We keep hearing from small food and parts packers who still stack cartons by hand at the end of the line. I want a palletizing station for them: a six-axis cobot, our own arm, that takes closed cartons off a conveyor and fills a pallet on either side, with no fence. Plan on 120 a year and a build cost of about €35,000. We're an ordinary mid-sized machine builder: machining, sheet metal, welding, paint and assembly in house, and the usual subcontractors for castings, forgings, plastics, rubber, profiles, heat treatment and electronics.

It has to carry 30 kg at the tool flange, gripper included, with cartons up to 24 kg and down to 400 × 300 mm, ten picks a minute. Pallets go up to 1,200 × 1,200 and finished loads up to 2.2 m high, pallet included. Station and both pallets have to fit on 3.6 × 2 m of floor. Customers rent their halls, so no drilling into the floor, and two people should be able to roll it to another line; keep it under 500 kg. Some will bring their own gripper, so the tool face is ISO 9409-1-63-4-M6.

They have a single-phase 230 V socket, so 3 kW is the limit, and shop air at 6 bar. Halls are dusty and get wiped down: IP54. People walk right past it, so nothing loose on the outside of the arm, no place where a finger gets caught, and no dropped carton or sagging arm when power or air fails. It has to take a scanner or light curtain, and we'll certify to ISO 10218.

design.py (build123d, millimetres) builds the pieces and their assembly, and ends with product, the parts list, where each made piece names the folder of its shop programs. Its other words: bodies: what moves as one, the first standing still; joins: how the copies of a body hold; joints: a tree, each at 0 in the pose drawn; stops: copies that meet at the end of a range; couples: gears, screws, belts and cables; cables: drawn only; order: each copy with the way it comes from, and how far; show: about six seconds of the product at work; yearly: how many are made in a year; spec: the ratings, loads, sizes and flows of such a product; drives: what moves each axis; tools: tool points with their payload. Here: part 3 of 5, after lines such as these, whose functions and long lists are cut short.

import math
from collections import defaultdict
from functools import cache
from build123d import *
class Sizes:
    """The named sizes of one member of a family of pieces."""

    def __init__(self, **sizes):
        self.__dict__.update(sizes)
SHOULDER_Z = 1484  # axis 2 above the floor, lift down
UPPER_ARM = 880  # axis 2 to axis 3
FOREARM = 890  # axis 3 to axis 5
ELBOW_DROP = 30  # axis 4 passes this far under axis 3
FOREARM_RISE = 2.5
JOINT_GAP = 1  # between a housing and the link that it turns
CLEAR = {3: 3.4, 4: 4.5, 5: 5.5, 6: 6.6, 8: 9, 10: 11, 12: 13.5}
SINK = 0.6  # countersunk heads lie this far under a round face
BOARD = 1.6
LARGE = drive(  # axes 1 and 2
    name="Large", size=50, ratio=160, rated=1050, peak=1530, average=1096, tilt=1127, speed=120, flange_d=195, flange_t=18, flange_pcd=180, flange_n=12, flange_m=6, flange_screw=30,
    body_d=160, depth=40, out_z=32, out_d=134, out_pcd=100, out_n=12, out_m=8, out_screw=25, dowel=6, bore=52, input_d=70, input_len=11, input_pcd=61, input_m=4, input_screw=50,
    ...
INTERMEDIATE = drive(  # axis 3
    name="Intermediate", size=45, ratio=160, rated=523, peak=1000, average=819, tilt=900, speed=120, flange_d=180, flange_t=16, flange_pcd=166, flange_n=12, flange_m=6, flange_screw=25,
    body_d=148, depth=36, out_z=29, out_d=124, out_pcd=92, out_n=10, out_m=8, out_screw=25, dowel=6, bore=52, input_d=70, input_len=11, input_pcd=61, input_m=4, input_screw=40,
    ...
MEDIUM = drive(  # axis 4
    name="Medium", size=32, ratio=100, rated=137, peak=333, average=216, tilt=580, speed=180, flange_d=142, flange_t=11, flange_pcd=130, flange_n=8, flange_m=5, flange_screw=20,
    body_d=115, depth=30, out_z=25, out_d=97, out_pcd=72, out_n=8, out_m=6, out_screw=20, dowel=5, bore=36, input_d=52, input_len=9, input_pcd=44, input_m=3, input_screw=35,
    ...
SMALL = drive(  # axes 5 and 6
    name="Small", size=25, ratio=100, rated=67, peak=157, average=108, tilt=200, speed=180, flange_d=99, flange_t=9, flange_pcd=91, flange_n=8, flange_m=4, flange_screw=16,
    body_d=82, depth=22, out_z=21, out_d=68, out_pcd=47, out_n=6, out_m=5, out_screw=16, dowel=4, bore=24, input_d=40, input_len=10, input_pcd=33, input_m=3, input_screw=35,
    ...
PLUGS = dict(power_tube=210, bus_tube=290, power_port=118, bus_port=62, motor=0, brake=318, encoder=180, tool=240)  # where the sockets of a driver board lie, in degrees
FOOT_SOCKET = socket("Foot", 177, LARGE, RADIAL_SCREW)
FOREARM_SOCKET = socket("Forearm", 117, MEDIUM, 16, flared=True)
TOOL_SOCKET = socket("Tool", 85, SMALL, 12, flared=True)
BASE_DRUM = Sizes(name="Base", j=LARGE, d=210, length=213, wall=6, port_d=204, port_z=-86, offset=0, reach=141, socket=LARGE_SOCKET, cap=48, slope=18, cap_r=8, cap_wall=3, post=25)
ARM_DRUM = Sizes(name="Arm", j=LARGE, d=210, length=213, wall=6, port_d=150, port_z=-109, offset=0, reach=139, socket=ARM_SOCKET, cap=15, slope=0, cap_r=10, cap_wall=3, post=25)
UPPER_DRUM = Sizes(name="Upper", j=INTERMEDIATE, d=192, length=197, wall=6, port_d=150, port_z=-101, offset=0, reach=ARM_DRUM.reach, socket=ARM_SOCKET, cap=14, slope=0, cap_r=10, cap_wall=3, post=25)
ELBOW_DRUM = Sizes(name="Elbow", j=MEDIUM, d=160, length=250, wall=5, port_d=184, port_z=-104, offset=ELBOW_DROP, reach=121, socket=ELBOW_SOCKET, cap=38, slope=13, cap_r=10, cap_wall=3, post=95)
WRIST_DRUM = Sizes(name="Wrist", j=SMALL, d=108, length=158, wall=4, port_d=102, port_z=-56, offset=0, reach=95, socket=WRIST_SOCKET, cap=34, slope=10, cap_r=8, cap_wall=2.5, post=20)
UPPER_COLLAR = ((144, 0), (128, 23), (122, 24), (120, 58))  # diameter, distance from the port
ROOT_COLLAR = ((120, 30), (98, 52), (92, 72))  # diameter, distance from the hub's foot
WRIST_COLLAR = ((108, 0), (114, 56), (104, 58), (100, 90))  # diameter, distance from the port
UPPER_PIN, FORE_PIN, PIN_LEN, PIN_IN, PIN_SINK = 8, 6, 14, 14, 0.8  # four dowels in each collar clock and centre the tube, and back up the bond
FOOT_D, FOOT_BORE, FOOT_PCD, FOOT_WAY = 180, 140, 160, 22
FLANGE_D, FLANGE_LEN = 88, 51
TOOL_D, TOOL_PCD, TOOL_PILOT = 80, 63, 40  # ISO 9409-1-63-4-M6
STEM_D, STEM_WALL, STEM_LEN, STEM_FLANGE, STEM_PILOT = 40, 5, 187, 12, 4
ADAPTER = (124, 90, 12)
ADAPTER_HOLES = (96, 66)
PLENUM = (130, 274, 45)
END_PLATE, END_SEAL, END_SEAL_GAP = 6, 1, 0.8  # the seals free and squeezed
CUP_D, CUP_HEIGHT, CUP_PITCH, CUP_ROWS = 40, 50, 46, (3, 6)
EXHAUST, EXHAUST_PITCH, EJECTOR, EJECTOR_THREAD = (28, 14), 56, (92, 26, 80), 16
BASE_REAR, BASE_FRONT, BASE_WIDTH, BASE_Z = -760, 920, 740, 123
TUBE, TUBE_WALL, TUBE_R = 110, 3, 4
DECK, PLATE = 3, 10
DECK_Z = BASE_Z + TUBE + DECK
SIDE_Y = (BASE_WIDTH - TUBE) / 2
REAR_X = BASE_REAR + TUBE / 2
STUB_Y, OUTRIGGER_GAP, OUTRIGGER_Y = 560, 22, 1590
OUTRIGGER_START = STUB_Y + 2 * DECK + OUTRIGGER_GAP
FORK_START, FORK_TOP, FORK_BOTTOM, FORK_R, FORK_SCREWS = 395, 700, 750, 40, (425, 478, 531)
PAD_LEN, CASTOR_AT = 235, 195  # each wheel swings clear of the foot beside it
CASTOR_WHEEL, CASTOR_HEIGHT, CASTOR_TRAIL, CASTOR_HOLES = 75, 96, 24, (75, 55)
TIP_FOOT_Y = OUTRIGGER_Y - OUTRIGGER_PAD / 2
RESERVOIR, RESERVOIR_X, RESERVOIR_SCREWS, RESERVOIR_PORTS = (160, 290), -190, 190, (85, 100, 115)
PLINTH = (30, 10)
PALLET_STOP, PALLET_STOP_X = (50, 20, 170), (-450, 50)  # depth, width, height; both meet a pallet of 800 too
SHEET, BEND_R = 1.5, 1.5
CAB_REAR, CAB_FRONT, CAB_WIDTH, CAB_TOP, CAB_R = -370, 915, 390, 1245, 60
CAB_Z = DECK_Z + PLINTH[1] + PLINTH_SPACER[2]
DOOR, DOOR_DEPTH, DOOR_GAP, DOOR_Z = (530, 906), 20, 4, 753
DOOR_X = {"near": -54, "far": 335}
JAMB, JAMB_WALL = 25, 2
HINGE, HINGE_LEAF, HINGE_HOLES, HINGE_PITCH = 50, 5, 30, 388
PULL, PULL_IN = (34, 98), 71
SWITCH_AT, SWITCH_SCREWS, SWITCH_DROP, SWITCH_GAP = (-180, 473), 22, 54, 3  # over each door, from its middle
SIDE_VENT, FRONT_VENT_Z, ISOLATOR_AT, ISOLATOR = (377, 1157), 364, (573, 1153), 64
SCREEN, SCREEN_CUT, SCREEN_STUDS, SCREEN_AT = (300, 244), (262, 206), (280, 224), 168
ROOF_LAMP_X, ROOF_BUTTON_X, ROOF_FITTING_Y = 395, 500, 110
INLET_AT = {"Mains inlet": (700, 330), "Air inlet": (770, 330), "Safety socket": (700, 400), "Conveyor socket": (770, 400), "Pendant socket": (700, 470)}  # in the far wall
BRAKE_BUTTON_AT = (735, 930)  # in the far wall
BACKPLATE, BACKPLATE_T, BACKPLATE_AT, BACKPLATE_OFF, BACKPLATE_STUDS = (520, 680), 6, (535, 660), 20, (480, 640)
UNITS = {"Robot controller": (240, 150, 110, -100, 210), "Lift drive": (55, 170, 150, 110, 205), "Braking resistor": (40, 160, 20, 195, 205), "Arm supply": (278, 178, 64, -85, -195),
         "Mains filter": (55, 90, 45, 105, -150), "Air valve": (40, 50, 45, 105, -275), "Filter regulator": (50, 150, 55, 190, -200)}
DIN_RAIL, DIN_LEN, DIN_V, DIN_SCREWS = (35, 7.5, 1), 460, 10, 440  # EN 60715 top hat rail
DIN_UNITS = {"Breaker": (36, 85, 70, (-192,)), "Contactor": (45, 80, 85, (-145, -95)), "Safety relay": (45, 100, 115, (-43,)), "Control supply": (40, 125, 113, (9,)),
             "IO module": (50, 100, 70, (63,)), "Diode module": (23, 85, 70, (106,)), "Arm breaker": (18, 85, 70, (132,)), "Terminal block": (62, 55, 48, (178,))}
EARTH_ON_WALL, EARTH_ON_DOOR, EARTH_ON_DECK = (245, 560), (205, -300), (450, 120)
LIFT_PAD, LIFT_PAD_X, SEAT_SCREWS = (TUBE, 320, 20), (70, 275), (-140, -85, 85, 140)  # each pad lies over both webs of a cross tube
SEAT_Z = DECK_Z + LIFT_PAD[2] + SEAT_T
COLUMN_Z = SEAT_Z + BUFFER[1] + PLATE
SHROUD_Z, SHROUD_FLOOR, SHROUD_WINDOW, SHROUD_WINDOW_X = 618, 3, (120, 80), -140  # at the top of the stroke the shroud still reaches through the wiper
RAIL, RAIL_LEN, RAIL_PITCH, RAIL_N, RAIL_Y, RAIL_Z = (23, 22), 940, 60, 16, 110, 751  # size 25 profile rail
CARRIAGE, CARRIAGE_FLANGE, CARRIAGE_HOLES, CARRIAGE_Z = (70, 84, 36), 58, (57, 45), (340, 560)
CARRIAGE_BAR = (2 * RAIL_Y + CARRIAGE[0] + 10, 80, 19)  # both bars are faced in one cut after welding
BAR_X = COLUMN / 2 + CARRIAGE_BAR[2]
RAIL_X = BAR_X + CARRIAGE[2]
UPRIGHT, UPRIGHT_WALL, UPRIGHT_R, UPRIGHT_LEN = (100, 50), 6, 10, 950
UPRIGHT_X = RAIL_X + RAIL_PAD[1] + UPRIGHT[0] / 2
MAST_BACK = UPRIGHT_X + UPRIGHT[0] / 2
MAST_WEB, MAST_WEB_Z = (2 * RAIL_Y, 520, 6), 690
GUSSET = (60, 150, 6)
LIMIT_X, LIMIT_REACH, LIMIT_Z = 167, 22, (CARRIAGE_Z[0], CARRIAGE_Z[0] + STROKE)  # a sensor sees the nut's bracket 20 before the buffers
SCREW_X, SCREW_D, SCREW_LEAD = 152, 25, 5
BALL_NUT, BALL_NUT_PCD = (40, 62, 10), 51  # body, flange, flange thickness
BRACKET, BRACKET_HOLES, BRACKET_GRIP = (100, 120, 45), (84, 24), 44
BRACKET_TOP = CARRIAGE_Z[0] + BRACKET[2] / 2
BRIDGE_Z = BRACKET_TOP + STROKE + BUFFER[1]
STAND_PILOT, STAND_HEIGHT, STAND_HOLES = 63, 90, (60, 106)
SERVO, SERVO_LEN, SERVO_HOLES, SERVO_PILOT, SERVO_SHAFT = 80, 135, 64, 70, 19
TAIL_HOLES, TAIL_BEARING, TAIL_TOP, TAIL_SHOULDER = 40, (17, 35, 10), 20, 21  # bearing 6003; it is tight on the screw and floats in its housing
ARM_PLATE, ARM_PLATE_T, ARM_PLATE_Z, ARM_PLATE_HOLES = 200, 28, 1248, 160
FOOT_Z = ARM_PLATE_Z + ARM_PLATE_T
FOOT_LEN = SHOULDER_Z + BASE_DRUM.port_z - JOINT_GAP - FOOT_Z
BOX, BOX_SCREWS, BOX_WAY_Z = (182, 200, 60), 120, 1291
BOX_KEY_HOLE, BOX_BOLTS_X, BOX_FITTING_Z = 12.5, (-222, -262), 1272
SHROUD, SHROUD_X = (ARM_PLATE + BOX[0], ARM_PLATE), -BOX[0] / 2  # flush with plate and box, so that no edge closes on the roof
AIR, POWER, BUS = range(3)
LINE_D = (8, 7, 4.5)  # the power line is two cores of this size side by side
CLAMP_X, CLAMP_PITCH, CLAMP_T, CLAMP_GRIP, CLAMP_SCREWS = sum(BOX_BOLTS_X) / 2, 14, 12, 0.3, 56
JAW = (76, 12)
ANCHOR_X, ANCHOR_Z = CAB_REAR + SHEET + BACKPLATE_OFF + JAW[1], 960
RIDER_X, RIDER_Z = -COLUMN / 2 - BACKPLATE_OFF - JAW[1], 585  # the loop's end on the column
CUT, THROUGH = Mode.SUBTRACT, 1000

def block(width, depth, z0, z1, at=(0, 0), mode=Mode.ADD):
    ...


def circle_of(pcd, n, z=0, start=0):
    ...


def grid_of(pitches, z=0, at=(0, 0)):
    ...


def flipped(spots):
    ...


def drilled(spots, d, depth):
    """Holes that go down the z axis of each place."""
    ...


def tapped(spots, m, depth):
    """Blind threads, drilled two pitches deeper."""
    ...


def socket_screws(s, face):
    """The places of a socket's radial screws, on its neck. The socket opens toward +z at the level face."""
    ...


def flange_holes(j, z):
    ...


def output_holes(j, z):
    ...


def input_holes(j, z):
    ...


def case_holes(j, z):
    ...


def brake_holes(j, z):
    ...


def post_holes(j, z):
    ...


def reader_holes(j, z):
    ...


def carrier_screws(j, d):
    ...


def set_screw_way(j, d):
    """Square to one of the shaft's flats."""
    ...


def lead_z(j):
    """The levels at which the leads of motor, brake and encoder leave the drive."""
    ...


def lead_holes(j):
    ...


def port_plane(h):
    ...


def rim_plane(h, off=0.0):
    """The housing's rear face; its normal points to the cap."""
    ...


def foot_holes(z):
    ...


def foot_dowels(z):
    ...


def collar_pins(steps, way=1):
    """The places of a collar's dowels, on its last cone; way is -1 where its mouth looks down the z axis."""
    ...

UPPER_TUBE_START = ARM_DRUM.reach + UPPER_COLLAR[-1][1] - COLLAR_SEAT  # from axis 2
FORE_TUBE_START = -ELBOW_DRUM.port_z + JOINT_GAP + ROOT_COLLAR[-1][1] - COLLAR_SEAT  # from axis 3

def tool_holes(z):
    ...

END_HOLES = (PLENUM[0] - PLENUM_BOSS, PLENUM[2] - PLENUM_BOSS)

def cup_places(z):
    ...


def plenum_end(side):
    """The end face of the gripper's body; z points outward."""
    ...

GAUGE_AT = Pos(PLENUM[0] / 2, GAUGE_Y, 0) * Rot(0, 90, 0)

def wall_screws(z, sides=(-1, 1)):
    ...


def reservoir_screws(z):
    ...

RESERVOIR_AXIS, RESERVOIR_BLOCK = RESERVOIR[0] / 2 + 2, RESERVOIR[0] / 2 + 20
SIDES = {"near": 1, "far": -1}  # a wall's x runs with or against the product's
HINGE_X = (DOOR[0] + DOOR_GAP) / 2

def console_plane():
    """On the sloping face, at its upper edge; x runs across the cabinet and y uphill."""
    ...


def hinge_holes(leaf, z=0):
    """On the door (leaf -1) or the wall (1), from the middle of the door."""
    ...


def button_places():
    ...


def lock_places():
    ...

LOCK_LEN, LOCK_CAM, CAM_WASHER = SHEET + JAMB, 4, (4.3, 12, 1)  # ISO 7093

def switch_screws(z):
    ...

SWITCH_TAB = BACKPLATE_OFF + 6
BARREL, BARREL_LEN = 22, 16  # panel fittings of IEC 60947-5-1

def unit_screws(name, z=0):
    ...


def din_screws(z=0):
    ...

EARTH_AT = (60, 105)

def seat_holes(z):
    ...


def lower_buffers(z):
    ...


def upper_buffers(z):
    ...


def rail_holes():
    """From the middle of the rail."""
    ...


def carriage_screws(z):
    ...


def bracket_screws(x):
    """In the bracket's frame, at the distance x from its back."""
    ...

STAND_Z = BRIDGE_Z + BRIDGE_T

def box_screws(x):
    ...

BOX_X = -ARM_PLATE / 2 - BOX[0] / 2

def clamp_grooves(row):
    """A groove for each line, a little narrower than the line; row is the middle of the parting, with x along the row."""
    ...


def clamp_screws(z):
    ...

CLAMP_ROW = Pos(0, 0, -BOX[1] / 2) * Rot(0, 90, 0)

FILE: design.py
@cache
def make_cable_clamp():
    """Reaches across the cable box; a jaw grips the cables against it where they come up."""
    span = BOX_BOLTS_X[0] - BOX_BOLTS_X[1]
    with BuildPart() as clamp:
        block(span + 14, CLAMP_T, -(BOX[1] + JAW[0]) / 2, -SHEET)
        block(span, CLAMP_T, -BOX[1], (JAW[0] - BOX[1]) / 2 + 2, at=(span / 2, 0), mode=CUT)
        clamp_grooves(CLAMP_ROW)
        tapped([CLAMP_ROW * spot for spot in clamp_screws(0)], 6, 15)
        tapped([Pos(side * span / 2, 0, -SHEET) for side in (-1, 1)], 5, 12)
    return clamp.part


@cache
def make_clamp_jaw():
    with BuildPart() as jaw:
        block(JAW[0], CLAMP_T, 0, JAW[1])
        clamp_grooves(Pos())
        drilled(clamp_screws(JAW[1]), CLEAR[6], JAW[1])
    return jaw.part


# ======== Where each copy stands, what it moves with, and the order in which it goes in
places, bodies, joins = defaultdict(list), defaultdict(list), []
X, Y, Z = Vector(1, 0, 0), Vector(0, 1, 0), Vector(0, 0, 1)


def frame(origin, z, y):
    return Plane(origin, x_dir=Vector(y).cross(Vector(z)), z_dir=z).location


def way_of(at, local=Z):
    return (at * Pos(local)).position - at.position


def numbers(v):
    return [round(c, 4) + 0.0 for c in v]


def copies(piece, body, *spots):
    names = [f"{piece}-{len(places[piece]) + k + 1}" for k in range(len(spots))]
    places[piece] += spots
    bodies[body] += names
    return names


def copy_of(piece, body, spot):
    return copies(piece, body, spot)[0]


def put(names, way=None, travel=60):
    names = [names] if isinstance(names, str) else names
    return {"put": names, **({"from": numbers(way), "travel": travel} if way is not None else {})}


def group(name, steps, way, travel):
    """Built aside, then put in as one."""
    return [{"group": name, "steps": steps}, put("@" + name, way, travel)]


def join(kind, one, *others):
    joins.extend([one, other, kind] for other in others)


def fasten(piece, body, at, spots, travel=60):
    """Screws, nuts or posts that all go in the same way."""
    return put(copies(piece, body, *[at * spot for spot in spots]), way_of(at * spots[0]), travel)


def close_socket(s, body, at, face):
    """The radial screws of a socket, one by one."""
    return [fasten(f"Countersunk screw M{s.m}x{s.screw}", body, at, [spot * Pos(0, 0, -SINK)], s.screw + 5) for spot in socket_screws(s, face)]


def lay_band(neck, turns, s, body, at, face):
    band = copy_of(f"{s.name} {'sealing' if turns else 'cover'} band", body, at * Pos(0, 0, face))
    join("glue", neck, band)
    return {"put": [band], "in_place": "wound"}


def earth_screw(body, at):
    """Clamps an earth wire's ring terminal to a bare boss."""
    return fasten("Screw M6x12", body, at, [Pos(0, 0, BACKPLATE_OFF)], 20)


# ---- Base
DECK_EARTH = Pos(*EARTH_ON_DECK, DECK_Z)
RESERVOIR_AT = Pos(RESERVOIR_X, 0, DECK_Z + BACKPLATE_OFF)


def levelling_foot(at):
    steps = [put([copy_of("Levelling foot plate", "base", at), copy_of("Levelling foot stud", "base", at)]), fasten("Thin nut M20", "base", at, [Pos(0, 0, BASE_Z - PLATE - 10)])]
    return group(f"foot {len(places['Thin nut M20'])}", steps, -Z, 40)


def build_base():
    mid, top = BASE_Z + TUBE / 2, BASE_Z + TUBE
    across = Rot(0, 0, 90)
    rear = copy_of("Rear tube", "base", Pos(REAR_X, 0, mid) * across)
    sides = copies("Side tube", "base", *[Pos(BASE_REAR + TUBE, s * SIDE_Y, mid) for s in (-1, 1)])
    crosses = copies("Cross tube", "base", *[Pos(x, 0, mid) * across for x in (RESERVOIR_X, *LIFT_PAD_X, BASE_FRONT - DECK - TUBE / 2)])
    front = copy_of("Base front", "base", frame((BASE_FRONT - DECK, 0, mid), X, Z))
    caps = copies("Tube cap", "base", *[frame((REAR_X, s * STUB_Y, mid), s * Y, Z) for s in (-1, 1)])
    deck = copy_of("Deck", "base", Pos(0, 0, top))
    corners = [Pos(x, s * SIDE_Y, BASE_Z - PLATE) * Rot(0, 0, turn) for x, turn in ((BASE_REAR, 0), (BASE_FRONT, 180)) for s in (-1, 1)]
    pads = copies("Corner pad", "base", *corners)
    bars = copies("Plinth bar", "base", *[Pos(0, s * (CAB_WIDTH - PLINTH[0]) / 2, DECK_Z) for s in (-1, 1)])
    ends = [copy_of("Plinth end", "base", Pos(CAB_REAR + PLINTH[0] / 2, 0, DECK_Z) * across), copy_of("Plinth bow", "base", Pos(CAB_FRONT - CAB_R, 0, DECK_Z))]
    lift_pads = copies("Lift pad", "base", *[Pos(x, 0, DECK_Z) for x in LIFT_PAD_X])
    sleeves = copies("Crush sleeve", "base", *[Pos(REAR_X, s * y, BASE_Z) for s in (-1, 1) for y in FORK_SCREWS])
    bosses = [copy_of("Earth boss", "base", DECK_EARTH), *copies("Weld boss", "base", *[RESERVOIR_AT * spot for spot in reservoir_screws(-BACKPLATE_OFF)])]
    for k, side in enumerate(sides):
        join("weld", side, rear, *crosses, front, deck, pads[k], pads[k + 2])
    join("weld", rear, *caps, *sleeves, deck)
    join("weld", deck, *crosses, *bars, *ends, *lift_pads, *bosses)
    pallet_stops = [copies("Pallet stop", "base", *[frame((x, s * BASE_WIDTH / 2, top - 5), s * Y, Z) for x in PALLET_STOP_X]) for s in (-1, 1)]
    for side, pair in zip(sides, pallet_stops):
        join("weld", side, *pair)
    gasket, spacers = copy_of("Plinth gasket", "base", Pos(0, 0, DECK_Z + PLINTH[1])), copies("Plinth spacer", "base", *wall_screws(DECK_Z + PLINTH[1]))
    join("glue", gasket, *bars, *ends)
    steps = [put(rear), put(sleeves, Z, 120), put(sides, X), put(crosses, Z, 120), put(front, X), put(caps[0], -Y), put(caps[1], Y), put(pads, -Z), put(deck, Z), put(bars + lift_pads + bosses, Z), put(ends, Z), put(pallet_stops[0], -Y), put(pallet_stops[1], Y),
             earth_screw("base", DECK_EARTH), put(copy_of("Air reservoir", "base", RESERVOIR_AT), Z), fasten("Screw M6x12", "base", RESERVOIR_AT, reservoir_screws(3), 170),
             put(gasket, Z), put(spacers, Z, 20)]
    for corner in corners:
        castor = Pos((corner * Pos(CASTOR_AT, 0, 0)).position) * Rot(0, 0, -90)
        steps.append(put([copy_of("Castor fork", "base", castor), copy_of("Castor wheel", "base", castor * Pos(CASTOR_TRAIL, 0, CASTOR_WHEEL / 2 - CASTOR_HEIGHT) * Rot(90, 0, 0))], -Z))
        steps.append(fasten("Screw M8x12", "base", castor, flipped(grid_of(CASTOR_HOLES, -3)), 110))
        steps += levelling_foot(corner * Pos(TUBE / 2, 0, PLATE - BASE_Z))
    for s in (-1, 1):
        out = Pos(REAR_X, 0, 0) * Rot(0, 0, 90 * s)
        tube = copy_of("Outrigger", "base", out * Pos(OUTRIGGER_START, 0, mid))
        lids = copies("Tube cap", "base", *[out * Pos(y, 0, mid) * Rot(0, 90 * way, 0) for y, way in ((OUTRIGGER_START, -1), (OUTRIGGER_Y - DECK, 1))])
        upper, lower = copy_of("Upper fork plate", "base", out * Pos(0, 0, top)), copy_of("Lower fork plate", "base", out * Pos(0, 0, BASE_Z - PLATE))
        pad = copy_of("Outrigger pad", "base", out * Pos(TIP_FOOT_Y, 0, BASE_Z - PLATE))
        join("weld", tube, *lids, upper, lower, pad)
        steps += group(f"outrigger {s}", [put(tube), put(lids[0], -s * Y), put(lids[1], s * Y), put(upper, Z), put([lower, pad], -Z)], s * Y, 200)
        steps.append(fasten("Countersunk screw M10x130", "base", out, [Pos(y, 0, top + PLATE) for y in FORK_SCREWS], 140))
        steps += levelling_foot(out * Pos(TIP_FOOT_Y, 0, 0))
    return steps


# ---- Lift
RAILS = [frame((RAIL_X, s * RAIL_Y, RAIL_Z), -X, Z) for s in (-1, 1)]
LIMITS = [frame((LIMIT_X, RAIL_Y - UPRIGHT[1] / 2, z), -Y, Z) for z in LIMIT_Z]


def loop_clamp(body, at):
    """Two jaws that grip an end of the lift's cable loop, on two bosses."""
    return [*[put(copy_of("Clamp jaw", body, at * Rot(turn, 0, 0)), way_of(at), 20) for turn in (180, 0)], fasten("Screw M6x35", body, at, clamp_screws(JAW[1]), 40)]


def clamp_bosses(body, at):
    return copies("Weld boss", body, *[at * spot for spot in clamp_screws(-JAW[1] - BACKPLATE_OFF)])


def build_mast():
    seat, bridge = copy_of("Lift seat", "base", Pos(0, 0, SEAT_Z)), copy_of("Bridge", "base", Pos(0, 0, BRIDGE_Z))
    web = copy_of("Mast web", "base", frame((MAST_BACK, 0, MAST_WEB_Z), X, Z))
    uprights, pads, gussets = [], [], []
    for s in (-1, 1):
        uprights.append(copy_of("Upright", "base", frame((UPRIGHT_X, s * RAIL_Y, SEAT_Z), Y, X)))
        pads.append(copy_of("Rail pad", "base", frame((RAIL_X, s * RAIL_Y, RAIL_Z), -X, s * Y)))
        gussets.append(copy_of("Gusset", "base", frame((MAST_BACK, s * RAIL_Y + GUSSET[2] / 2, SEAT_Z), -Y, Z)))
        join("weld", uprights[-1], seat, bridge, web, pads[-1], gussets[-1])
    join("weld", seat, *gussets)
    steps = [put(seat), put(uprights, Z), put(pads, -X), put(gussets + [web], X), put(bridge, X, 140)]
    for rail in RAILS:
        steps += [put(copy_of("Lift rail", "base", rail), -X, 20), fasten("Screw M6x25", "base", rail, [Pos(0, z, RAIL[1] - 8) for z in rail_holes()], 40)]
    return steps + [put(copies("Limit sensor", "base", *LIMITS), Y, 80), fasten("Buffer", "base", Pos(), lower_buffers(SEAT_Z), 20), fasten("Buffer", "base", Pos(), flipped(upper_buffers(BRIDGE_Z)), 20)]

def build_column():
    tube, cap, foot = copy_of("Column", "lift", Pos(0, 0, COLUMN_Z)), copy_of("Column cap", "lift", Pos(0, 0, ARM_PLATE_Z)), copy_of("Column foot", "lift", Pos(0, 0, COLUMN_Z))
    floor = copy_of("Shroud floor", "lift", Pos(0, 0, SHROUD_Z))
    halves = copies("Shroud half", "lift", *[frame((SHROUD_X, s * SHROUD[1] / 2, SHROUD_Z), s * Y, Z) for s in (-1, 1)])
    faces, rider = [frame((BAR_X, 0, z), X, Z) for z in CARRIAGE_Z], frame((RIDER_X, 0, RIDER_Z), -X, -Z)
    bars, bosses = copies("Carriage bar", "lift", *faces), clamp_bosses("lift", rider)
    join("weld", tube, cap, foot, floor, *bars, *bosses)
    join("weld", *halves, cap, floor)
    join("weld", halves[1], cap, floor)
    return [put(tube), put(floor, -Z, 330), put(cap, Z), put(foot, -Z), put(bars, X), put(bosses, -X, 20), put(halves[0], -Y, 110), put(halves[1], Y, 110), *loop_clamp("lift", rider),
            put(copies("Lift carriage", "lift", *[rail * Pos(0, z - RAIL_Z, 0) for rail in RAILS for z in CARRIAGE_Z]), X),
            fasten("Screw M8x30", "lift", Pos(), [face * spot for face in faces for spot in flipped(carriage_screws(-CARRIAGE_BAR[2]))], 40)]


def build_lift():
    steps = group("mast", build_mast(), Z, 60) + [fasten("Screw M12x35", "base", Pos(), seat_holes(SEAT_Z))] + group("column", build_column(), Z, 1000)
    tail, nut, stand = Pos(SCREW_X, 0, SEAT_Z), Pos(SCREW_X, 0, BRACKET_TOP), Pos(SCREW_X, 0, STAND_Z)
    servo = stand * Pos(0, 0, STAND_HEIGHT)
    tail_ring, screw = copy_of("Tail bearing ring", "lift screw", tail), copy_of("Ball screw", "lift screw", Pos(SCREW_X, 0, 0))
    coupling, shaft = copy_of("Coupling", "lift screw", stand), copy_of("Lift servo shaft", "lift screw", servo)
    join("press", screw, tail_ring)
    join("clamp", coupling, screw, shaft)
    spindle = [put([screw, copy_of("Ball nut", "lift", nut)]), put([tail_ring, copy_of("Tail bearing outer ring", "base", tail)], -Z, 20)]  # pressed on at the bench
    return steps + [
        put(copy_of("Tail bearing housing", "base", tail), Z), fasten("Screw M5x20", "base", tail, grid_of((TAIL_HOLES, TAIL_HOLES), 8)),
        put(copy_of("Nut bracket", "lift", nut), X, 160), fasten("Screw M8x55", "lift", nut, bracket_screws(BRACKET_GRIP), 120),
        *group("spindle", spindle, Z, 780), fasten("Screw M6x20", "lift", nut, circle_of(BALL_NUT_PCD, 4, BALL_NUT[2], 45)),
        put([copy_of("Motor stand", "base", stand), copy_of("Fixed bearing rings", "lift screw", stand)], Z, 70), fasten("Screw M8x25", "base", stand, grid_of(STAND_HOLES, 12)),
        put(copy_of("Screw lock nut", "lift screw", stand), Z, 80), put(coupling, Z),
        put([copy_of("Lift servo", "base", servo), shaft], Z, 40), fasten("Screw M5x20", "base", servo, grid_of((SERVO_HOLES, SERVO_HOLES), 8), 25)]


# ---- Cabinet
WALLS = {side: frame((0, -s * CAB_WIDTH / 2, 0), -s * Y, Z) for side, s in SIDES.items()}
DOORS = {side: WALLS[side] * Pos(s * DOOR_X[side], DOOR_Z) for side, s in SIDES.items()}
CONSOLE_AT = console_plane().location
BACKPLATE_FRAME = frame((BACKPLATE_AT[0], SHEET + BACKPLATE_OFF + BACKPLATE_T - CAB_WIDTH / 2, BACKPLATE_AT[1]), Y, Z)
FRONT_VENT_AT = frame((CAB_FRONT, 0, FRONT_VENT_Z), X, Z)
ROOF_FITTINGS = {x: [Pos(x, s * ROOF_FITTING_Y, CAB_TOP) for s in (-1, 1)] for x in (ROOF_LAMP_X, ROOF_BUTTON_X)}
INLETS = {name: WALLS["far"] * Pos(-x, z) for name, (x, z) in INLET_AT.items()}
BRAKE_BUTTON = WALLS["far"] * Pos(-BRAKE_BUTTON_AT[0], BRAKE_BUTTON_AT[1])
WALL_EARTH = WALLS["near"] * Pos(*EARTH_ON_WALL, -SHEET) * Rot(180, 0, 0)
DOOR_EARTH = {side: at * Pos(*EARTH_ON_DOOR, -SHEET) * Rot(180, 0, 0) for side, at in DOORS.items()}
DOOR_SWITCH = {side: at * Pos(*SWITCH_AT, -SHEET) * Rot(0, 180, 0) for side, at in DOORS.items()}
LOOP_ANCHOR = frame((ANCHOR_X, 0, ANCHOR_Z), X, Z)


def from_below(names, inward):
    """Comes up through the cabinet's open bottom, and is then pushed home."""
    return {"put": names, "path": [numbers(inward), [0, 0, -1100]]}


def panel_fitting(at, fronts, back, body="base"):
    out = way_of(at)
    return [put([copy_of(name, body, at) for name in fronts], out, 30), from_below([copy_of(back, body, at)], -35 * out)]


def build_backplate():
    at = BACKPLATE_FRAME
    steps = [put(copy_of("Backplate", "base", at))]
    for name, (*_, u, v) in UNITS.items():
        steps += [put(copy_of(name, "base", at * Pos(u, v)), Y), fasten("Screw M4x8", "base", at, unit_screws(name, 2), 15)]
    rail = copy_of("DIN rail", "base", at * Pos(0, DIN_V))
    steps += [put(rail, Y), fasten("Screw M4x8", "base", at, din_screws(DIN_RAIL[2]) + [Pos(*EARTH_AT)], 15)]
    for name, (*_, spots) in DIN_UNITS.items():
        units = copies(name, "base", *[at * Pos(u, DIN_V) for u in spots])
        join("snap", rail, *units)
        steps.append(put(units, Y, 20))
    return steps


def hang_door(side):
    at, body = DOORS[side], f"{side} door"
    out = way_of(at)
    door = copy_of("Door", body, at)
    pull = copy_of("Door pull", body, at * Pos(PULL_IN - DOOR[0] / 2, 0))
    earth = copy_of("Earth boss", body, DOOR_EARTH[side])
    join("snap", pull, door)
    join("weld", earth, door)
    steps = [put(door), put(earth, -out, 20), earth_screw(body, DOOR_EARTH[side]), put(pull, out, 25)]
    for k, spot in enumerate(lock_places()):
        lock, cam = at * spot, f"{side} lock {k + 1}"
        steps += [put([copy_of("Lock body", body, lock), copy_of("Lock plug", cam, lock)], out, 40), put(copy_of("Lock nut", body, lock), -out, 40)]
    hinges = [at * Pos(HINGE_X, k * HINGE_PITCH) for k in (-1, 0, 1)]
    steps += [put([copy_of("Hinge door leaf", body, hinge), copy_of("Hinge wall leaf", "base", hinge)], out, 20) for hinge in hinges]
    steps += [fasten("Countersunk screw M5x12", body, at, hinge_holes(-1, HINGE_LEAF), 20), fasten("Nut M5", body, at, flipped(hinge_holes(-1, -SHEET)), 10)]
    steps = group(body, steps, out, 60)
    steps += [fasten("Countersunk screw M5x12", "base", at, hinge_holes(1, HINGE_LEAF), 20), from_below(copies("Nut M5", "base", *[at * spot for spot in flipped(hinge_holes(1, -SHEET))]), -35 * out)]
    for k, spot in enumerate(lock_places()):
        lock, cam = at * spot, f"{side} lock {k + 1}"
        back = lock * Pos(0, 0, -LOCK_LEN - LOCK_CAM) * Rot(180, 0, 0)
        steps += [from_below(copies(piece, cam, place), -20 * out) for piece, place in (("Lock cam", lock), ("Cam washer", back), ("Screw M4x10", back * Pos(0, 0, CAM_WASHER[2])))]
    return steps


def build_cabinet():
    walls = {side: copy_of(f"{side.title()} wall", "base", WALLS[side]) for side in SIDES}
    rear, roof = copy_of("Rear wall", "base", frame((CAB_REAR, 0, 0), X, Z)), copy_of("Roof", "base", Pos())
    front = copy_of("Cabinet front", "base", Pos(CAB_FRONT - CAB_R, 0, CAB_Z))
    welding, fitting = [], []
    for side, wall in walls.items():
        join("weld", wall, rear, roof, front)
        inward = -way_of(DOORS[side])
        frames = []
        for turn in (0, 90, 180, 270):
            reach = DOOR[turn % 180 == 0] / 2 + DOOR_GAP + JAMB_WALL
            frames.append(copy_of("Door jamb" if turn % 180 else "Door sill", "base", DOORS[side] * Rot(0, 0, turn) * Pos(0, -reach, -SHEET - JAMB)))
        nuts = copies("Weld nut", "base", *wall_screws(CAB_Z + SHEET, [-SIDES[side]]))
        seats = copies("Weld boss", "base", *[DOOR_SWITCH[side] * spot for spot in switch_screws(0)])
        join("weld", wall, *frames, *nuts, *seats)
        panel = [put(wall), put(nuts + seats, inward, 30), put(frames[::2], inward, 30), put(frames[1::2], inward, 30)]
        if side == "near":
            bosses = copies("Weld boss", "base", *[BACKPLATE_FRAME * spot for spot in grid_of(BACKPLATE_STUDS, -BACKPLATE_T - BACKPLATE_OFF)])
            bosses.append(copy_of("Earth boss", "base", WALL_EARTH))
            join("weld", wall, *bosses)
            panel.append(put(bosses, inward, 20))
        welding += group(f"{side} side", panel, -inward, 60)
        gasket = copy_of("Door gasket", "base", DOORS[side] * Pos(0, 0, JAMB_WALL - SHEET - JAMB))
        join("glue", gasket, *frames)
        fitting += [put(gasket, -inward, 40), put(copy_of("Door switch", "base", DOOR_SWITCH[side]), inward, 40), fasten("Screw M6x16", "base", DOOR_SWITCH[side], switch_screws(SWITCH_TAB), 25)]
    bosses, wiper = clamp_bosses("base", LOOP_ANCHOR), copy_of("Roof wiper", "base", Pos(0, 0, CAB_TOP - SHEET))
    join("weld", rear, *bosses)
    join("glue", roof, wiper)
    welding += group("rear side", [put(rear), put(bosses, X, 20)], -X, 60) + [put(front, X, 80), put(roof, Z)]
    fitting += [put(wiper, -Z, 1100), earth_screw("base", WALL_EARTH), *loop_clamp("base", LOOP_ANCHOR)]
    screen = CONSOLE_AT * Pos(0, -SCREEN_AT)
    join("glue", "Touch screen-1", "Screen glass-1")
    fitting += [put([copy_of("Touch screen", "base", screen), copy_of("Screen glass", "base", screen)], way_of(screen)), fasten("Nut M4", "base", screen, flipped(grid_of(SCREEN_STUDS, -SHEET)), 12)]
    fronts = [(f"{colour} button", f"{colour} lens") for colour in ("Blue", "Turquoise", "Green")] + [("Stop collar", "Stop mushroom")]
    for spot, parts in zip(button_places(), fronts):
        fitting += panel_fitting(CONSOLE_AT * spot, parts, "Contact block")
    for lamp, button in zip(*ROOF_FITTINGS.values()):
        fitting += panel_fitting(lamp, ["Pallet lamp"], "Lamp block") + panel_fitting(button, ["Pallet button"], "Contact block")
    fitting += panel_fitting(WALLS["near"] * Pos(*ISOLATOR_AT), ["Isolator handle"], "Isolator switch") + panel_fitting(BRAKE_BUTTON, ["Brake button"], "Contact block")
    for name, at in INLETS.items():
        fitting += panel_fitting(at, [name], "Bulkhead nut")
    fitting += [{"group": "controls", "steps": build_backplate()}, from_below(["@controls"], 60 * Y)]
    fitting.append(from_below(copies("Screw M6x12", "base", *[BACKPLATE_FRAME * spot for spot in grid_of(BACKPLATE_STUDS)]), 30 * Y))
    for at, sheet, fan in ((WALLS["near"] * Pos(*SIDE_VENT), walls["near"], False), (FRONT_VENT_AT, front, True)):
        parts = [copy_of("Fan grille" if fan else "Outlet grille", "base", at), copy_of("Fan mat" if fan else "Outlet mat", "base", at)]
        join("snap", parts[0], sheet)
        fitting.append(put(parts + ([copy_of("Fan frame", "base", at), copy_of("Fan impeller", "fan", at)] if fan else []), way_of(at), 70))
    steps = group("cabinet", [{"group": "shell", "steps": welding}, put("@shell")] + fitting + hang_door("near") + hang_door("far"), Z, 1050)
    return steps + [fasten("Screw M6x25", "base", Pos(), flipped(wall_screws(DECK_Z - DECK)), 140)]


# ---- Arm
RISE = math.radians(FOREARM_RISE)
AHEAD, ABOVE = Vector(-math.cos(RISE), 0, math.sin(RISE)), Vector(math.sin(RISE), 0, math.cos(RISE))
ARM_FACE_Y = BASE_DRUM.reach + JOINT_GAP
UPPER_FACE_Y = ARM_FACE_Y - ARM_DRUM.port_z + UPPER_DRUM.port_z
ELBOW = Vector(0, UPPER_FACE_Y - JOINT_GAP - ELBOW_DRUM.reach, SHOULDER_Z + UPPER_ARM) - ABOVE * ELBOW_DROP
WRIST = ELBOW + AHEAD * FOREARM
HAND = WRIST + Y * (WRIST_DRUM.reach + JOINT_GAP - WRIST_DRUM.port_z)
FOOT_AT = Pos(0, 0, FOOT_Z)


def axis(number, h, origin, z, y, carrier, driven):
    """carrier: the body that the housing belongs to; driven: the body that holds the output."""
    return Sizes(number=number, name=f"axis {number}", h=h, j=h.j, at=frame(origin, z, y), out=Vector(z), carrier=carrier, driven=driven, rotor=f"rotor {number}")


AXES = [axis(1, BASE_DRUM, (0, 0, SHOULDER_Z + BASE_DRUM.port_z), -Z, Y, "shoulder", "lift"),
        axis(2, ARM_DRUM, (0, ARM_FACE_Y, SHOULDER_Z), -Y, Z, "upper arm", "shoulder"),
        axis(3, UPPER_DRUM, (0, UPPER_FACE_Y, SHOULDER_Z + UPPER_ARM), -Y, -Z, "upper arm", "elbow"),
        axis(4, ELBOW_DRUM, ELBOW - AHEAD * ELBOW_DRUM.port_z, AHEAD, Y, "elbow", "forearm"),
        axis(5, WRIST_DRUM, WRIST - Y * WRIST_DRUM.port_z, Y, -AHEAD, "forearm", "wrist"),
        axis(6, WRIST_DRUM, HAND + Z * WRIST_DRUM.port_z, -Z, -Y, "wrist", "tool")]
for a in AXES:
    a.port = a.at * port_plane(a.h).location
A1, A2, A3, A4, A5, A6 = AXES
ROOT_COLLAR_AT, FLANGE_AT = (a.at * Pos(0, 0, JOINT_GAP) * Rot(180, 0, 0) for a in (A4, A6))
for a, holder in zip(AXES, (FOOT_AT, A1.port, A4.port, ROOT_COLLAR_AT, A6.port, FLANGE_AT)):
    a.output = Plane(a.at.position, x_dir=way_of(holder, X), z_dir=a.out).location  # the hub lines up with the screws of its socket


def build_joint(a):
    """The drive is built up on its reducer, and slides into the housing from the front."""
    j, h, at, out, n = a.j, a.h, a.at, a.out, a.j.name

    def fixed(piece):
        return copy_of(f"{n} {piece}", a.carrier, at)

    def fast(piece):
        return copy_of(f"{n} {piece}", a.rotor, at)

    def slow(piece):
        return copy_of(f"{n} {piece}", a.driven, a.output)

    a.input, a.flexspline, a.stator, a.magnets = fast("reducer input"), slow("reducer output"), fixed("stator"), fast("rotor")
    shaft, inner = fast("rotor shaft"), fast("bearing inner ring")
    case, hub, tube, output_ring = fixed("motor case"), slow("hub"), slow("cable tube"), slow("output encoder ring")
    carrier, tube_race = fixed("board carrier"), slow("tube bearing inner ring")
    dowel = copy_of(f"Diamond pin {j.dowel}", a.driven, a.output * Pos(j.out_pcd / 2, 0, JOINT_GAP))
    pad = copy_of("Heat pad {}x{}".format(*j.heat_pad), a.carrier, at * Pos((j.race_d + 2 + j.heat_pad[0]) / 2, 0, j.carrier_end))  # under the board's bridge
    bushes = copies("Lead grommet", a.carrier, *[at * spot for spot in lead_holes(j)])
    housing, ring = copy_of(f"{h.name} housing", a.carrier, at), fixed("wear ring")
    a.housing = housing
    join("glue", shaft, a.magnets)
    join("press", shaft, inner)
    join("glue", case, a.stator)
    join("glue", tube, hub, output_ring)  # the ring with a removable compound, so that the brake can be changed
    join("press", output_ring, tube_race)
    join("glue", carrier, pad)
    join("press", carrier, *bushes)
    join("press", hub, dowel)
    join("press", housing, ring)
    steps = [put([fixed("reducer case"), a.flexspline, a.input]), put(shaft, -out, 20), fasten(f"Screw M{j.input_m}x{j.input_screw}", a.rotor, at, flipped(input_holes(j, j.rotor_end)), 100),
             put(a.magnets, -out, 100), put([inner, fixed("bearing outer ring")], -out)]
    steps += group(f"motor {a.number}", [put(case), put(fixed("wave spring"), out, 80), put(a.stator, out)], -out, 110)
    steps += [fasten(f"Screw M{j.case_m}x{j.case_screw}", a.carrier, at, flipped(case_holes(j, j.back - j.case_flange)), 80), put([fixed("brake body"), fast("brake disc")], -out, 30),
              fasten(f"Screw M{j.post_m}x20", a.carrier, at, flipped(brake_holes(j, j.brake_end + j.post_m)), 30),
              put(fast("motor encoder ring"), -out, 20), fasten("Set screw M3x8", a.rotor, at, [set_screw_way(j, j.flats + 2 * 8)], 15)]
    steps += group(f"output {a.number}", [put(hub), put(dowel, -out, 20), put(tube, -out, 20)], out, 10 - j.tube_end)
    steps.append(fasten(f"Screw M{j.out_m}x{j.out_screw}", a.driven, a.output, output_holes(j, JOINT_GAP + j.web)))
    steps += group(f"encoder {a.number}", [put(output_ring), put(fixed("encoder reader"), -out), put([tube_race, fixed("tube bearing outer ring")], -out), put(carrier, -out),
                                           fasten("Screw M3x8", a.carrier, at, reader_holes(j, j.reader_z)), *[put(bush, way_of(at * spot), 10) for bush, spot in zip(bushes, lead_holes(j))]], -out, 70)
    steps += [fasten("Countersunk screw M3x10", a.carrier, at, [spot * Pos(0, 0, -SINK)], 15) for spot in carrier_screws(j, j.carrier_d)]
    steps += [put(pad, -out, 15), fasten(f"Board spacer M{j.post_m}", a.carrier, at, flipped(post_holes(j, j.carrier_end)), 15),
              put(copy_of(f"{j.board} driver board", a.carrier, at * Pos(0, 0, j.board_z) * Rot(0, 180, 0)), -out, 10),
              fasten(f"Post M{j.post_m}x{h.post}", a.carrier, at, flipped(post_holes(j, j.board_z - BOARD)), 15)]
    return [put(housing), *group(f"drive {a.number}", steps, out, h.length + 10),
            fasten(f"Screw M{j.flange_m}x{j.flange_screw}", a.carrier, at, flange_holes(j, j.seat + j.flange_t)), put(ring, out, 40)]


def close_joint(a):
    h, m = a.h, a.j.post_m
    gasket = copy_of(f"{h.name} cap gasket", a.carrier, a.at * rim_plane(h).location)
    join("glue", a.housing, gasket)
    return [put(gasket, -a.out, 100), put(copy_of(f"{h.name} cap", a.carrier, a.at), -a.out, 100), fasten(f"Countersunk screw M{m}x{CAP_SCREW[m]}", a.carrier, a.at, flipped(post_holes(a.j, -h.length)), 20)]


CAP_SCREW = {3: 10, 4: 12}
BOX_AT = Pos(BOX_X, 0, ARM_PLATE_Z + BOX[2])
CLAMP_AT = Pos(CLAMP_X, -BOX[1] / 2, BOX_FITTING_Z) * Rot(90, 0, 0)


def build_foot():
    plate = Pos(0, 0, ARM_PLATE_Z)
    base, dowels = copy_of("Arm plate", "lift", plate), copies("Dowel 8x24", "lift", *foot_dowels(FOOT_Z - 14))
    join("press", base, *dowels)
    steps = [put(base), put(dowels, Z, 20), put(copy_of("Foot", "lift", FOOT_AT), Z, 20), fasten("Screw M10x35", "lift", plate, flipped(foot_holes(12)), 50)]
    box, plugs = copy_of("Cable box", "lift", BOX_AT), copies("Key hole plug", "lift", *[plate * spot for spot in box_screws(-ARM_PLATE / 2 - BOX[0])])
    join("press", box, *plugs)
    steps += [put(box, -X, 20), fasten("Screw M6x12", "lift", plate, box_screws(-ARM_PLATE / 2 - SHEET), BOX[0] + 20), put(plugs, -X, 15)]
    sleeve = copy_of("Cable sleeve", "lift", Pos(-ARM_PLATE / 2 - SHEET, 0, BOX_WAY_Z) * Rot(0, -90, 0))
    join("press", "Foot-1", sleeve)
    steps += [{"put": [sleeve], "path": [[-40, 0, 0], [0, 0, -70]]}, put(copy_of("Cable clamp", "lift", CLAMP_AT), -Z, 40),
              fasten("Button screw M5x12", "lift", CLAMP_AT, [Pos(x - CLAMP_X, 0) for x in BOX_BOLTS_X], 20),
              put(copy_of("Clamp jaw", "lift", CLAMP_AT * CLAMP_ROW), -Z, 40), fasten("Screw M6x25", "lift", CLAMP_AT * CLAMP_ROW, clamp_screws(JAW[1]), 30)]
    return group("arm foot", steps, Z, 30) + [fasten("Screw M12x35", "lift", plate, grid_of((ARM_PLATE_HOLES, ARM_PLATE_HOLES), ARM_PLATE_T - 13), 40)]


def build_link(name, body, tube, tube_at, collars, pin):
    """The dowels are pressed in while the bond is wet."""
    tube, along, ends, pins = copy_of(tube, body, tube_at), way_of(tube_at), [], []
    for piece, at, spots in collars:
        ends.append(copy_of(piece, body, at))
        for spot in spots:
            pins.append(fasten(f"Dowel {pin}x{PIN_LEN}", body, at, [spot * Pos(0, 0, -PIN_SINK - PIN_LEN)], 20))
            join("press", ends[-1], *pins[-1]["put"])
    join("glue", tube, *ends)
    return group(name, [put(ends[0]), put(tube, along, 50), put(ends[1], along, 50), *pins], along, 40)


TOOL_FACE = FLANGE_AT * Pos(0, 0, -FLANGE_LEN)
STEM_FOOT = Pos(TOOL_FACE.position - Z * STEM_LEN)
GRIPPER_AT = STEM_FOOT * Pos(0, 0, -ADAPTER[2] - PLENUM[2] / 2)
EJECTOR_AT = GRIPPER_AT * plenum_end(-1)
CUP_MOUTH = (GRIPPER_AT * cup_places(3 - PLENUM[2] / 2 - CUP_HEIGHT)[0]).position
TOOL_POINT = GRIPPER_AT.position - Z * (PLENUM[2] / 2 + CUP_HEIGHT)


def stem_screws(at):
    """Each comes in from the side, between the stem's two flanges."""
    return [{"put": copies("Screw M6x20", "tool", at * spot), "path": [numbers(25 * way_of(at)), numbers(5 * way_of(at, Vector(spot.position.X, spot.position.Y)))]} for spot in tool_holes(STEM_FLANGE)]


def build_gripper():
    upper_at = TOOL_FACE * Rot(180, 0, 0)
    stem = copy_of("Stem", "tool", STEM_FOOT)
    dowels = copies("Dowel 6x12", "tool", *[at * Pos(TOOL_PCD / 2, 0, -5) for at in (STEM_FOOT, upper_at)])
    join("press", stem, *dowels)
    body, grommet = copy_of("Gripper body", "tool", GRIPPER_AT), copy_of("Gripper grommet", "tool", GRIPPER_AT * Pos(0, 0, PLENUM[2] / 2))
    join("press", body, grommet)
    steps = [put(body), put(grommet, Z, 15), fasten("Vacuum gauge", "tool", GRIPPER_AT, [GAUGE_AT], 15)]
    for side, piece in ((-1, "Gripper exhaust plate"), (1, "Gripper end plate")):
        end = GRIPPER_AT * plenum_end(side)
        lid = end * Pos(0, 0, END_SEAL_GAP)
        steps.append(put(copy_of("Gripper gasket", "tool", end), side * Y, 10))
        if side < 0:
            steps += group("ejector", [put(copy_of(piece, "tool", lid)), put(copy_of("Ejector gasket", "tool", end), Y, 15), put(copy_of("Ejector", "tool", end), Y, 15),
                                       fasten("Countersunk screw M5x20", "tool", lid, [Pos(0, 0, END_PLATE)], 25)], -Y, 100)
        else:
            steps.append(put(copy_of(piece, "tool", lid), Y, 10))
        steps.append(fasten("Countersunk screw M5x16", "tool", lid, grid_of(END_HOLES, END_PLATE), 20))
    steps += [put([copy_of(piece, "tool", GRIPPER_AT * spot) for piece in ("Cup fitting", "Suction cup")], -Z, 10) for spot in cup_places(-PLENUM[2] / 2)]
    steps += [put(copy_of("Gripper adapter", "tool", STEM_FOOT * Pos(0, 0, -ADAPTER[2])), Z, 10), fasten("Countersunk screw M5x20", "tool", STEM_FOOT, grid_of(ADAPTER_HOLES), 25)]
    steps += group("stem", [put(stem), put(dowels[0], -Z, 15), put(dowels[1], Z, 15)], Z, 10)
    return group("gripper", steps + stem_screws(STEM_FOOT), -Z, 10) + stem_screws(upper_at)


def build_arm():
    """From the foot outward; each link is plugged onto the one before and held by its radial screws."""
    def joint(a, way):
        return group(f"joint {a.number}", build_joint(a), way, 40)

    def port(a):
        return (a.h.socket, a.carrier, a.port, a.h.reach)

    foot, root, flange_ = (FOOT_SOCKET, "lift", FOOT_AT, FOOT_LEN), (FOREARM_SOCKET, "forearm", ROOT_COLLAR_AT, 0), (TOOL_SOCKET, "tool", FLANGE_AT, 0)
    upper = [("Upper arm collar", a.port * Pos(0, 0, a.h.reach), collar_pins(UPPER_COLLAR)) for a in (A2, A3)]
    fore = [("Forearm collar", ROOT_COLLAR_AT, collar_pins(ROOT_COLLAR, -1)), ("Wrist collar", A5.port * Pos(0, 0, A5.h.reach), collar_pins(WRIST_COLLAR))]
    steps = build_foot() + joint(A1, Z) + close_socket(*foot) + joint(A2, Y) + close_socket(*port(A1))
    steps += build_link("upper arm link", "upper arm", "Upper arm tube", A2.port * Pos(0, 0, UPPER_TUBE_START), upper, UPPER_PIN) + close_socket(*port(A2))
    steps += joint(A3, Z) + close_socket(*port(A3)) + joint(A4, -Y) + close_socket(*port(A4))
    steps += build_link("forearm link", "forearm", "Forearm tube", frame(ELBOW + AHEAD * FORE_TUBE_START, AHEAD, Y), fore, FORE_PIN) + close_socket(*root)
    steps += joint(A5, AHEAD) + close_socket(*port(A5)) + joint(A6, Y) + close_socket(*port(A6))
    steps += [put(copy_of("Tool flange", "tool", FLANGE_AT), -Z, 30)] + close_socket(*flange_)
    for a in AXES:
        steps += close_joint(a)
    necks = {"Foot-1": foot, **{a.housing: port(a) for a in AXES}, "Forearm collar-1": root, "Tool flange-1": flange_}
    return steps + [lay_band(neck, neck not in (A2.housing, A3.housing, A5.housing), *s) for neck, s in necks.items()] + build_gripper()


order = build_base() + build_lift() + build_cabinet() + build_arm()


# ======== Cables and hoses
# Each line is one sheathed cable that holds all cores of its circuit, the return too; plugs, ring terminals and ties aren't drawn
# 230 V, 20 A, 2.5 mm2: mains inlet, isolator, breaker, filter; then to the control supply, and through contactors 1 and 2 in series to the arm supply and the lift drive.
# Earth: mains inlet to terminal block; from there a wire of its own to the backplate, the cabinet, each door and the base. The lift servo's earth runs in its cable.
# 48 V, 62 A: arm supply to the braking resistor, and through the 50 A arm breaker and the foot to driver boards 1 to 4, in two silicone cores of 10 mm2 with plugs for 90 A.
#   Board 4 feeds boards 5 and 6 through its 15 A fuse, in 1.5 mm2. The controller plans each move so that all axes together draw 50 A on average and 62 A at most.
# 24 V, 10 A: control supply to controller, IO module, safety relay, diode module, touch screen, fan, and the lift drive's logic, which stays alive while the contactors are open.
# Motors 1 to 6: three-phase bridge of the joint's driver board, by the motor lead. Large board 45 A and 66 A for 3 s, medium board 15 A and 36 A, small board 8 A and 19 A.
#   Motors 1 to 3 give 0.2 N m an ampere, and run with a weakened field above 85 degrees a second.
# Brakes: the board's brake output, chopped to 24 V. Encoders: its BiSS-C input, by the reader's lead.
# Lift servo with brake, and its encoder: lift drive, by two cables. Limit sensors, pressure switch, buttons, lamps, air valve and conveyor socket (carton ready): IO module.
# Stop: the stop button, the door switches, the pendant's stop and enabling switch, and the safety socket (scanner, light curtain, further stop buttons) each have two channels
#   to the safety relay. It tells the controller, which ramps all axes down on their path. 0.5 s later, whatever the controller does, it switches off the lift drive's torque and brake
#   inputs and both safe lines of the arm, and drops both contactors, whose mirror contacts it watches. On each board one safe line enables the gate drivers and the other closes
#   the brake's circuit, so a generating motor holds neither open. Only the blue button resets. While the scanner sees someone in its outer field, the tool is held to 250 mm/s.
# Brake release: while the brake button is held, the diode module feeds 24 V to the arm and to the brakes' safe line alone, and the brake chosen on the screen, the lift's too, opens in short pulses.
# Bus: CANopen from the controller through lift drive, IO module, safety relay and pendant socket to boards 1 to 6; the safe lines run in the same cable.
#   It ends in 120 ohm at both ends: in the controller, and in a plug in the spare bus socket of board 6.
#   Vacuum switch and blow-off valve: tool port of board 6; that of its twin, board 5, is spare.
# Air, 6 bar: inlet, filter regulator, reservoir behind its non-return valve, bistable valve, then one 8 mm hose through all joints to the ejector.
#   The ejector's own non-return valve keeps the vacuum when air or power fails, and only its blow-off valve, which is shut without current, lets a carton go.
#   When the pressure switch sees the supply fall, the reservoir runs the ejector for 5 s more, in which the carton is set down.
#   The hose parts at a push-in union under each cap and in the stem, so that a board or the gripper comes off; the unions aren't drawn
cables = []
LINE_FINISH = ("blue plastic", "orange rubber", "green plastic")
PLUG_IN = 8  # from a driver board's edge to its sockets


def stop(body, at, point, way):
    return [body, numbers((at * Pos(*point)).position), numbers(way_of(at, Vector(way).normalized()))]


def backward(stops):
    return [[body, point, [0.0 - c for c in way]] for body, point, way in stops[::-1]]


def cable(d, finish, *stops):
    cables.append({"d": d, "finish": finish, "through": list(stops)})


def spoke(degrees, r, z):
    return Vector(r * math.cos(math.radians(degrees)), r * math.sin(math.radians(degrees)), z)


def line_d(j, line):
    """Behind the fuse the power line is a thin round cable."""
    return (LINE_D[AIR], 5 if j is SMALL else LINE_D[POWER], LINE_D[BUS])[line]


def lane(j, line, z):
    """Where a line lies in the cable tube."""
    r = j.tube_d / 2 - j.tube_wall - line_d(j, line) / 2 - 0.4
    return spoke((270, 30, 150)[line], r, z)


def gallery(a):
    """Radius of the way between the drive and the housing's wall."""
    return {LARGE: 86, INTERMEDIATE: 78, MEDIUM: 68, SMALL: 45.3}[a.j]


def plug_z(j):
    return j.board_z - BOARD - 5


def through_tube(a, line, plug=None):
    """From the hub to the rear end of the cable tube, and on to the board; the hose loops over the board into the gallery."""
    j, r = a.j, 3.1 * line_d(a.j, line)
    stops = [stop(a.driven, a.at, lane(j, line, JOINT_GAP + j.web), -Z)]
    if line == AIR:
        start, r = lane(j, line, j.board_z + 8), min(30, (gallery(a) - lane(j, line, 0).Y) / 2)
        stops += [stop(a.carrier, a.at, start, -Z), stop(a.carrier, a.at, start + Vector(0, r, -r), Y)]
        if gallery(a) - start.Y > 2 * r + 5:
            stops.append(stop(a.carrier, a.at, (0, gallery(a) - r, start.Z - r), Y))
        return stops + [stop(a.carrier, a.at, (0, gallery(a), start.Z), Z)]
    start, end = lane(j, line, plug_z(j)), spoke(PLUGS[plug or ("power_tube", "bus_tube")[line - 1]], j.board_d / 2 - PLUG_IN, plug_z(j))
    way = (end - start).normalized()
    return stops + [stop(a.carrier, a.at, start + Z * r, -Z), stop(a.carrier, a.at, start + way * r, way), stop(a.carrier, a.at, end, way)]


def to_port(a, line):
    """From the board along the gallery into the port."""
    h, r = a.h, 3.1 * line_d(a.j, line)
    angle = (90, PLUGS["power_port"], PLUGS["bus_port"])[line]
    way, stops = spoke(angle, 1, 0), []
    if line != AIR:
        edge = min(a.j.board_d / 2 - 4, gallery(a) - r)
        stops = [stop(a.carrier, a.at, spoke(angle, edge, plug_z(a.j)), way), stop(a.carrier, a.at, spoke(angle, gallery(a), plug_z(a.j) + r), Z)]
    return stops + [stop(a.carrier, a.at, spoke(90 + (angle - 90) * 0.5, gallery(a), h.port_z - 36), Z)]


def port_mouth(a, line):
    """On a link's axis or 12 to either side of it, at the port's mouth."""
    return stop(a.carrier, a.port, ((line + 1) % 3 * 12 - 12, 0, a.h.reach), Z)


def unit_at(name, k=0):
    """The terminal field on a unit's front, in the backplate's frame."""
    if name in UNITS:
        _, height, depth, u, v = UNITS[name]
        return Vector(u, v - height / 4, depth)
    _, height, depth, spots = DIN_UNITS[name]
    return Vector(spots[k], DIN_V, depth)


def terminal(name, k=0, shift=(0, 0)):
    return stop("base", BACKPLATE_FRAME, unit_at(name, k) + Vector(shift), Z)


def clear_of(name, k=0, shift=(0, 0), depth=155):
    """Straight out from a terminal, beyond the deepest unit."""
    point = unit_at(name, k) + Vector(shift)
    return [terminal(name, k, shift), stop("base", BACKPLATE_FRAME, (point.X, point.Y, depth), Z)]


def wire(d, finish, source, target):
    cable(d, finish, *source, *backward(target))


def behind(at, depth, shift=(0, 0)):
    """The terminals at the back of a panel fitting."""
    return [stop("base", at, (*shift, -depth), -Z)]


def low_lane(k):
    """The level of a line under a door's sill."""
    return 262 + 11 * k

def up_the_lift(line):
    """Under the door's sill to the rear, in a loop from the clamp on the wall to the clamp on the column, and up inside the shroud to the clamp in the cable box."""
    here, low, y, hang, r = Pos(), low_lane(line), (line - 1) * CLAMP_PITCH, RIDER_Z - 15, (RIDER_X - ANCHOR_X) / 2
    source = behind(INLETS["Pendant socket"], BARREL_LEN, (4, 0)) if line == BUS else clear_of(("Air valve", "Arm breaker")[line], shift=(0, -12))
    rise, bend = -150 + 14 * line, BOX_FITTING_Z + CLAMP_T / 2
    fixed = (((440, 10 + 12 * line, low + 30), (-1, -0.3, -0.3)), ((360, -90, low), -Y), ((315, -180, low), -X), ((-250, -180, low), -X), ((ANCHOR_X, rise, low + 90), Z), ((ANCHOR_X, rise, 1000), Z),
             ((ANCHOR_X, (rise + y) / 2, 1070), Y), ((ANCHOR_X, y, 1000), -Z), ((ANCHOR_X, y, hang), -Z), ((ANCHOR_X + r, y, hang - r), X))
    moving = (((RIDER_X, y, hang), Z), ((RIDER_X, y, SHROUD_Z + 40), Z), ((CLAMP_X, y, 1200), Z), ((CLAMP_X, y, bend), Z), ((CLAMP_X + 24, y, bend + 24), X))
    return source + [stop("base", here, *point) for point in fixed] + [stop("lift", here, *point) for point in moving]


def from_the_reservoir(k):
    """Under the far door's sill to the front."""
    low = low_lane(k)
    return [stop("base", RESERVOIR_AT, (RESERVOIR_BLOCK, RESERVOIR_PORTS[k], RESERVOIR_AXIS), X),
            *[stop("base", Pos(), *point) for point in (((20, 180, low), X), ((315, 180, low), X), ((360, 130, low), -Y), ((360, 70, low + 50), Z))]]


def into_the_foot(line):
    across, lead = (-2, 0, 6)[line], BOX_WAY_Z + (4.5, -4, 3)[line]
    return [stop("lift", Pos(), (x, across, lead), X) for x in (-ARM_PLATE / 2 - 10, 15 - FOOT_BORE / 2)]


# The bus loops through the pendant's socket; up to there its cable also holds the pendant's cores
wire(6.5, LINE_FINISH[BUS], behind(INLETS["Pendant socket"], BARREL_LEN, (-4, 0)), clear_of("Safety relay", shift=(0, -12)))
for line in (AIR, POWER, BUS):
    legs = [(LARGE, up_the_lift(line) + into_the_foot(line) + through_tube(A1, line)), (LARGE, to_port(A1, line) + through_tube(A2, line)),
            (LARGE, to_port(A2, line) + [port_mouth(A2, line)] + backward(to_port(A3, line) + [port_mouth(A3, line)])),
            (MEDIUM, backward(through_tube(A3, line)) + backward(to_port(A4, line))),
            (SMALL, backward(through_tube(A4, line)) + backward(to_port(A5, line) + [port_mouth(A5, line)])),
            (SMALL, backward(through_tube(A5, line)) + backward(to_port(A6, line)))]
    grommet = GRIPPER_AT * Pos((-3.3, 0, 4.5)[line], 0, PLENUM[2] / 2)
    inlet = [stop("tool", grommet, (0, 0, 40), -Z), stop("tool", grommet, (0, 0, 0), -Z), stop("tool", EJECTOR_AT, ((0, 0, 20)[line], 0, -EJECTOR[2] - (8, 0, 0)[line]), Z)]
    if line != POWER:
        legs.append((SMALL, backward(through_tube(A6, line, "tool")) + inlet))
    if line == AIR:
        cable(8, LINE_FINISH[line], *[s for _, leg in legs for s in leg])
    else:
        for j, leg in legs:
            cable(line_d(j, line), LINE_FINISH[line], *leg)

for a in AXES:
    j, rim = a.j, a.j.board_d / 2 - PLUG_IN + 2
    for plug, d, finish, r in (("motor", j.lead_d, "red rubber", j.stator_d / 2 - 2.8), ("brake", 2.5, "black rubber", j.brake_d / 2), ("encoder", 2, "grey plastic", j.reader_d / 2 - 1)):
        way, z, bend = spoke(PLUGS[plug], 1, 0), lead_z(j)[plug], 3.1 * d
        far = min(max(j.board_d, j.carrier_d) / 2 + bend, a.h.d / 2 - a.h.wall - d / 2 - 0.5)
        points = ((r, z, way), (far - bend, z, way), (far, z - bend, -Z), (far, plug_z(j) + bend, -Z), (far - bend, plug_z(j), -way), (rim, plug_z(j), -way))
        cable(d, finish, *[stop(a.carrier, a.at, spoke(PLUGS[plug], radius, level), heading) for k, (radius, level, heading) in enumerate(points) if k not in (1, 4) or far - bend > (r, rim)[k == 4] + 3])

ISOLATOR_BACK = WALLS["near"] * Pos(*ISOLATOR_AT)
mains_in = behind(INLETS["Mains inlet"], BARREL_LEN)
wire(9, "black rubber", mains_in, clear_of("Terminal block", shift=(-18, 0)))
wire(8, "black rubber", clear_of("Terminal block", shift=(0, 10)), behind(ISOLATOR_BACK, SHEET + BARREL_LEN + 50, (-12, 0)) + behind(ISOLATOR_BACK, 190, (-12, 0)))
wire(8, "black rubber", behind(ISOLATOR_BACK, SHEET + BARREL_LEN + 50, (12, 0)) + behind(ISOLATOR_BACK, 190, (12, 0)), clear_of("Breaker", shift=(0, 12)))
for d, finish, source, target in (
        (8, "black rubber", ("Breaker", 0, (0, -12)), ("Mains filter", 0, (-12, 0))), (8, "black rubber", ("Mains filter", 0, (12, 0)), ("Contactor", 0, (0, -12))),
        (7, "black rubber", ("Contactor", 0, (0, 12)), ("Contactor", 1, (0, 12))), (8, "black rubber", ("Contactor", 1, (0, -12)), ("Arm supply", 0, (-60, 0))),
        (6, "black rubber", ("Contactor", 1, (12, 0)), ("Lift drive", 0, (-14, -12))), (6, "black rubber", ("Mains filter", 0, (0, 12)), ("Control supply", 0, (0, -18))),
        (6, "orange rubber", ("Arm supply", 0, (60, 0)), ("Braking resistor", 0, (0, 0))), (7, "orange rubber", ("Arm supply", 0, (80, 0)), ("Arm breaker", 0, (0, 12))),
        (4, "blue rubber", ("Control supply", 0, (-10, 18)), ("Robot controller", 0, (-40, 0))),
        (4, "blue rubber", ("Control supply", 0, (10, 18)), ("IO module", 0, (-14, 14))), (4, "blue rubber", ("Control supply", 0, (-10, 0)), ("Safety relay", 0, (0, 0))),
        (5, "yellow rubber", ("Safety relay", 0, (16, -14)), ("Contactor", 0, (-12, 0))), (5, "yellow rubber", ("Safety relay", 0, (16, -6)), ("Contactor", 1, (-12, 0))),
        (4.5, "yellow rubber", ("Safety relay", 0, (16, 4)), ("Robot controller", 0, (80, 0))), (5, "yellow rubber", ("Safety relay", 0, (16, 14)), ("Lift drive", 0, (0, 0))),
        (4, "blue rubber", ("Control supply", 0, (0, 8)), ("Diode module", 0, (0, 14))), (4, "orange rubber", ("Diode module", 0, (0, -14)), ("Arm breaker", 0, (0, -4))),
        (4.5, "yellow rubber", ("Diode module", 0, (0, 0)), ("Safety relay", 0, (-16, -6))), (4.5, "green plastic", ("IO module", 0, (14, 14)), ("Safety relay", 0, (-16, -14))),
        (4.5, "green plastic", ("Robot controller", 0, (40, 0)), ("Lift drive", 0, (-14, 12))), (4.5, "green plastic", ("Lift drive", 0, (0, 24)), ("IO module", 0, (0, 14))),
        (4.5, "grey plastic", ("IO module", 0, (14, -12)), ("Air valve", 0, (-12, 6)))):
    wire(d, finish, clear_of(*source), clear_of(*target))
wire(8, "blue plastic", behind(INLETS["Air inlet"], BARREL_LEN), clear_of("Filter regulator", shift=(0, -15)))
for k, (d, finish, target, shift) in enumerate(((8, "blue plastic", "Air valve", (10, 6)), (8, "blue plastic", "Filter regulator", (0, 15)), (4.5, "grey plastic", "IO module", (20, -4)))):
    wire(d, finish, from_the_reservoir(k), clear_of(target, shift=shift))
wire(7, "yellow rubber", behind(INLETS["Safety socket"], BARREL_LEN), clear_of("Safety relay", shift=(-16, 4)))
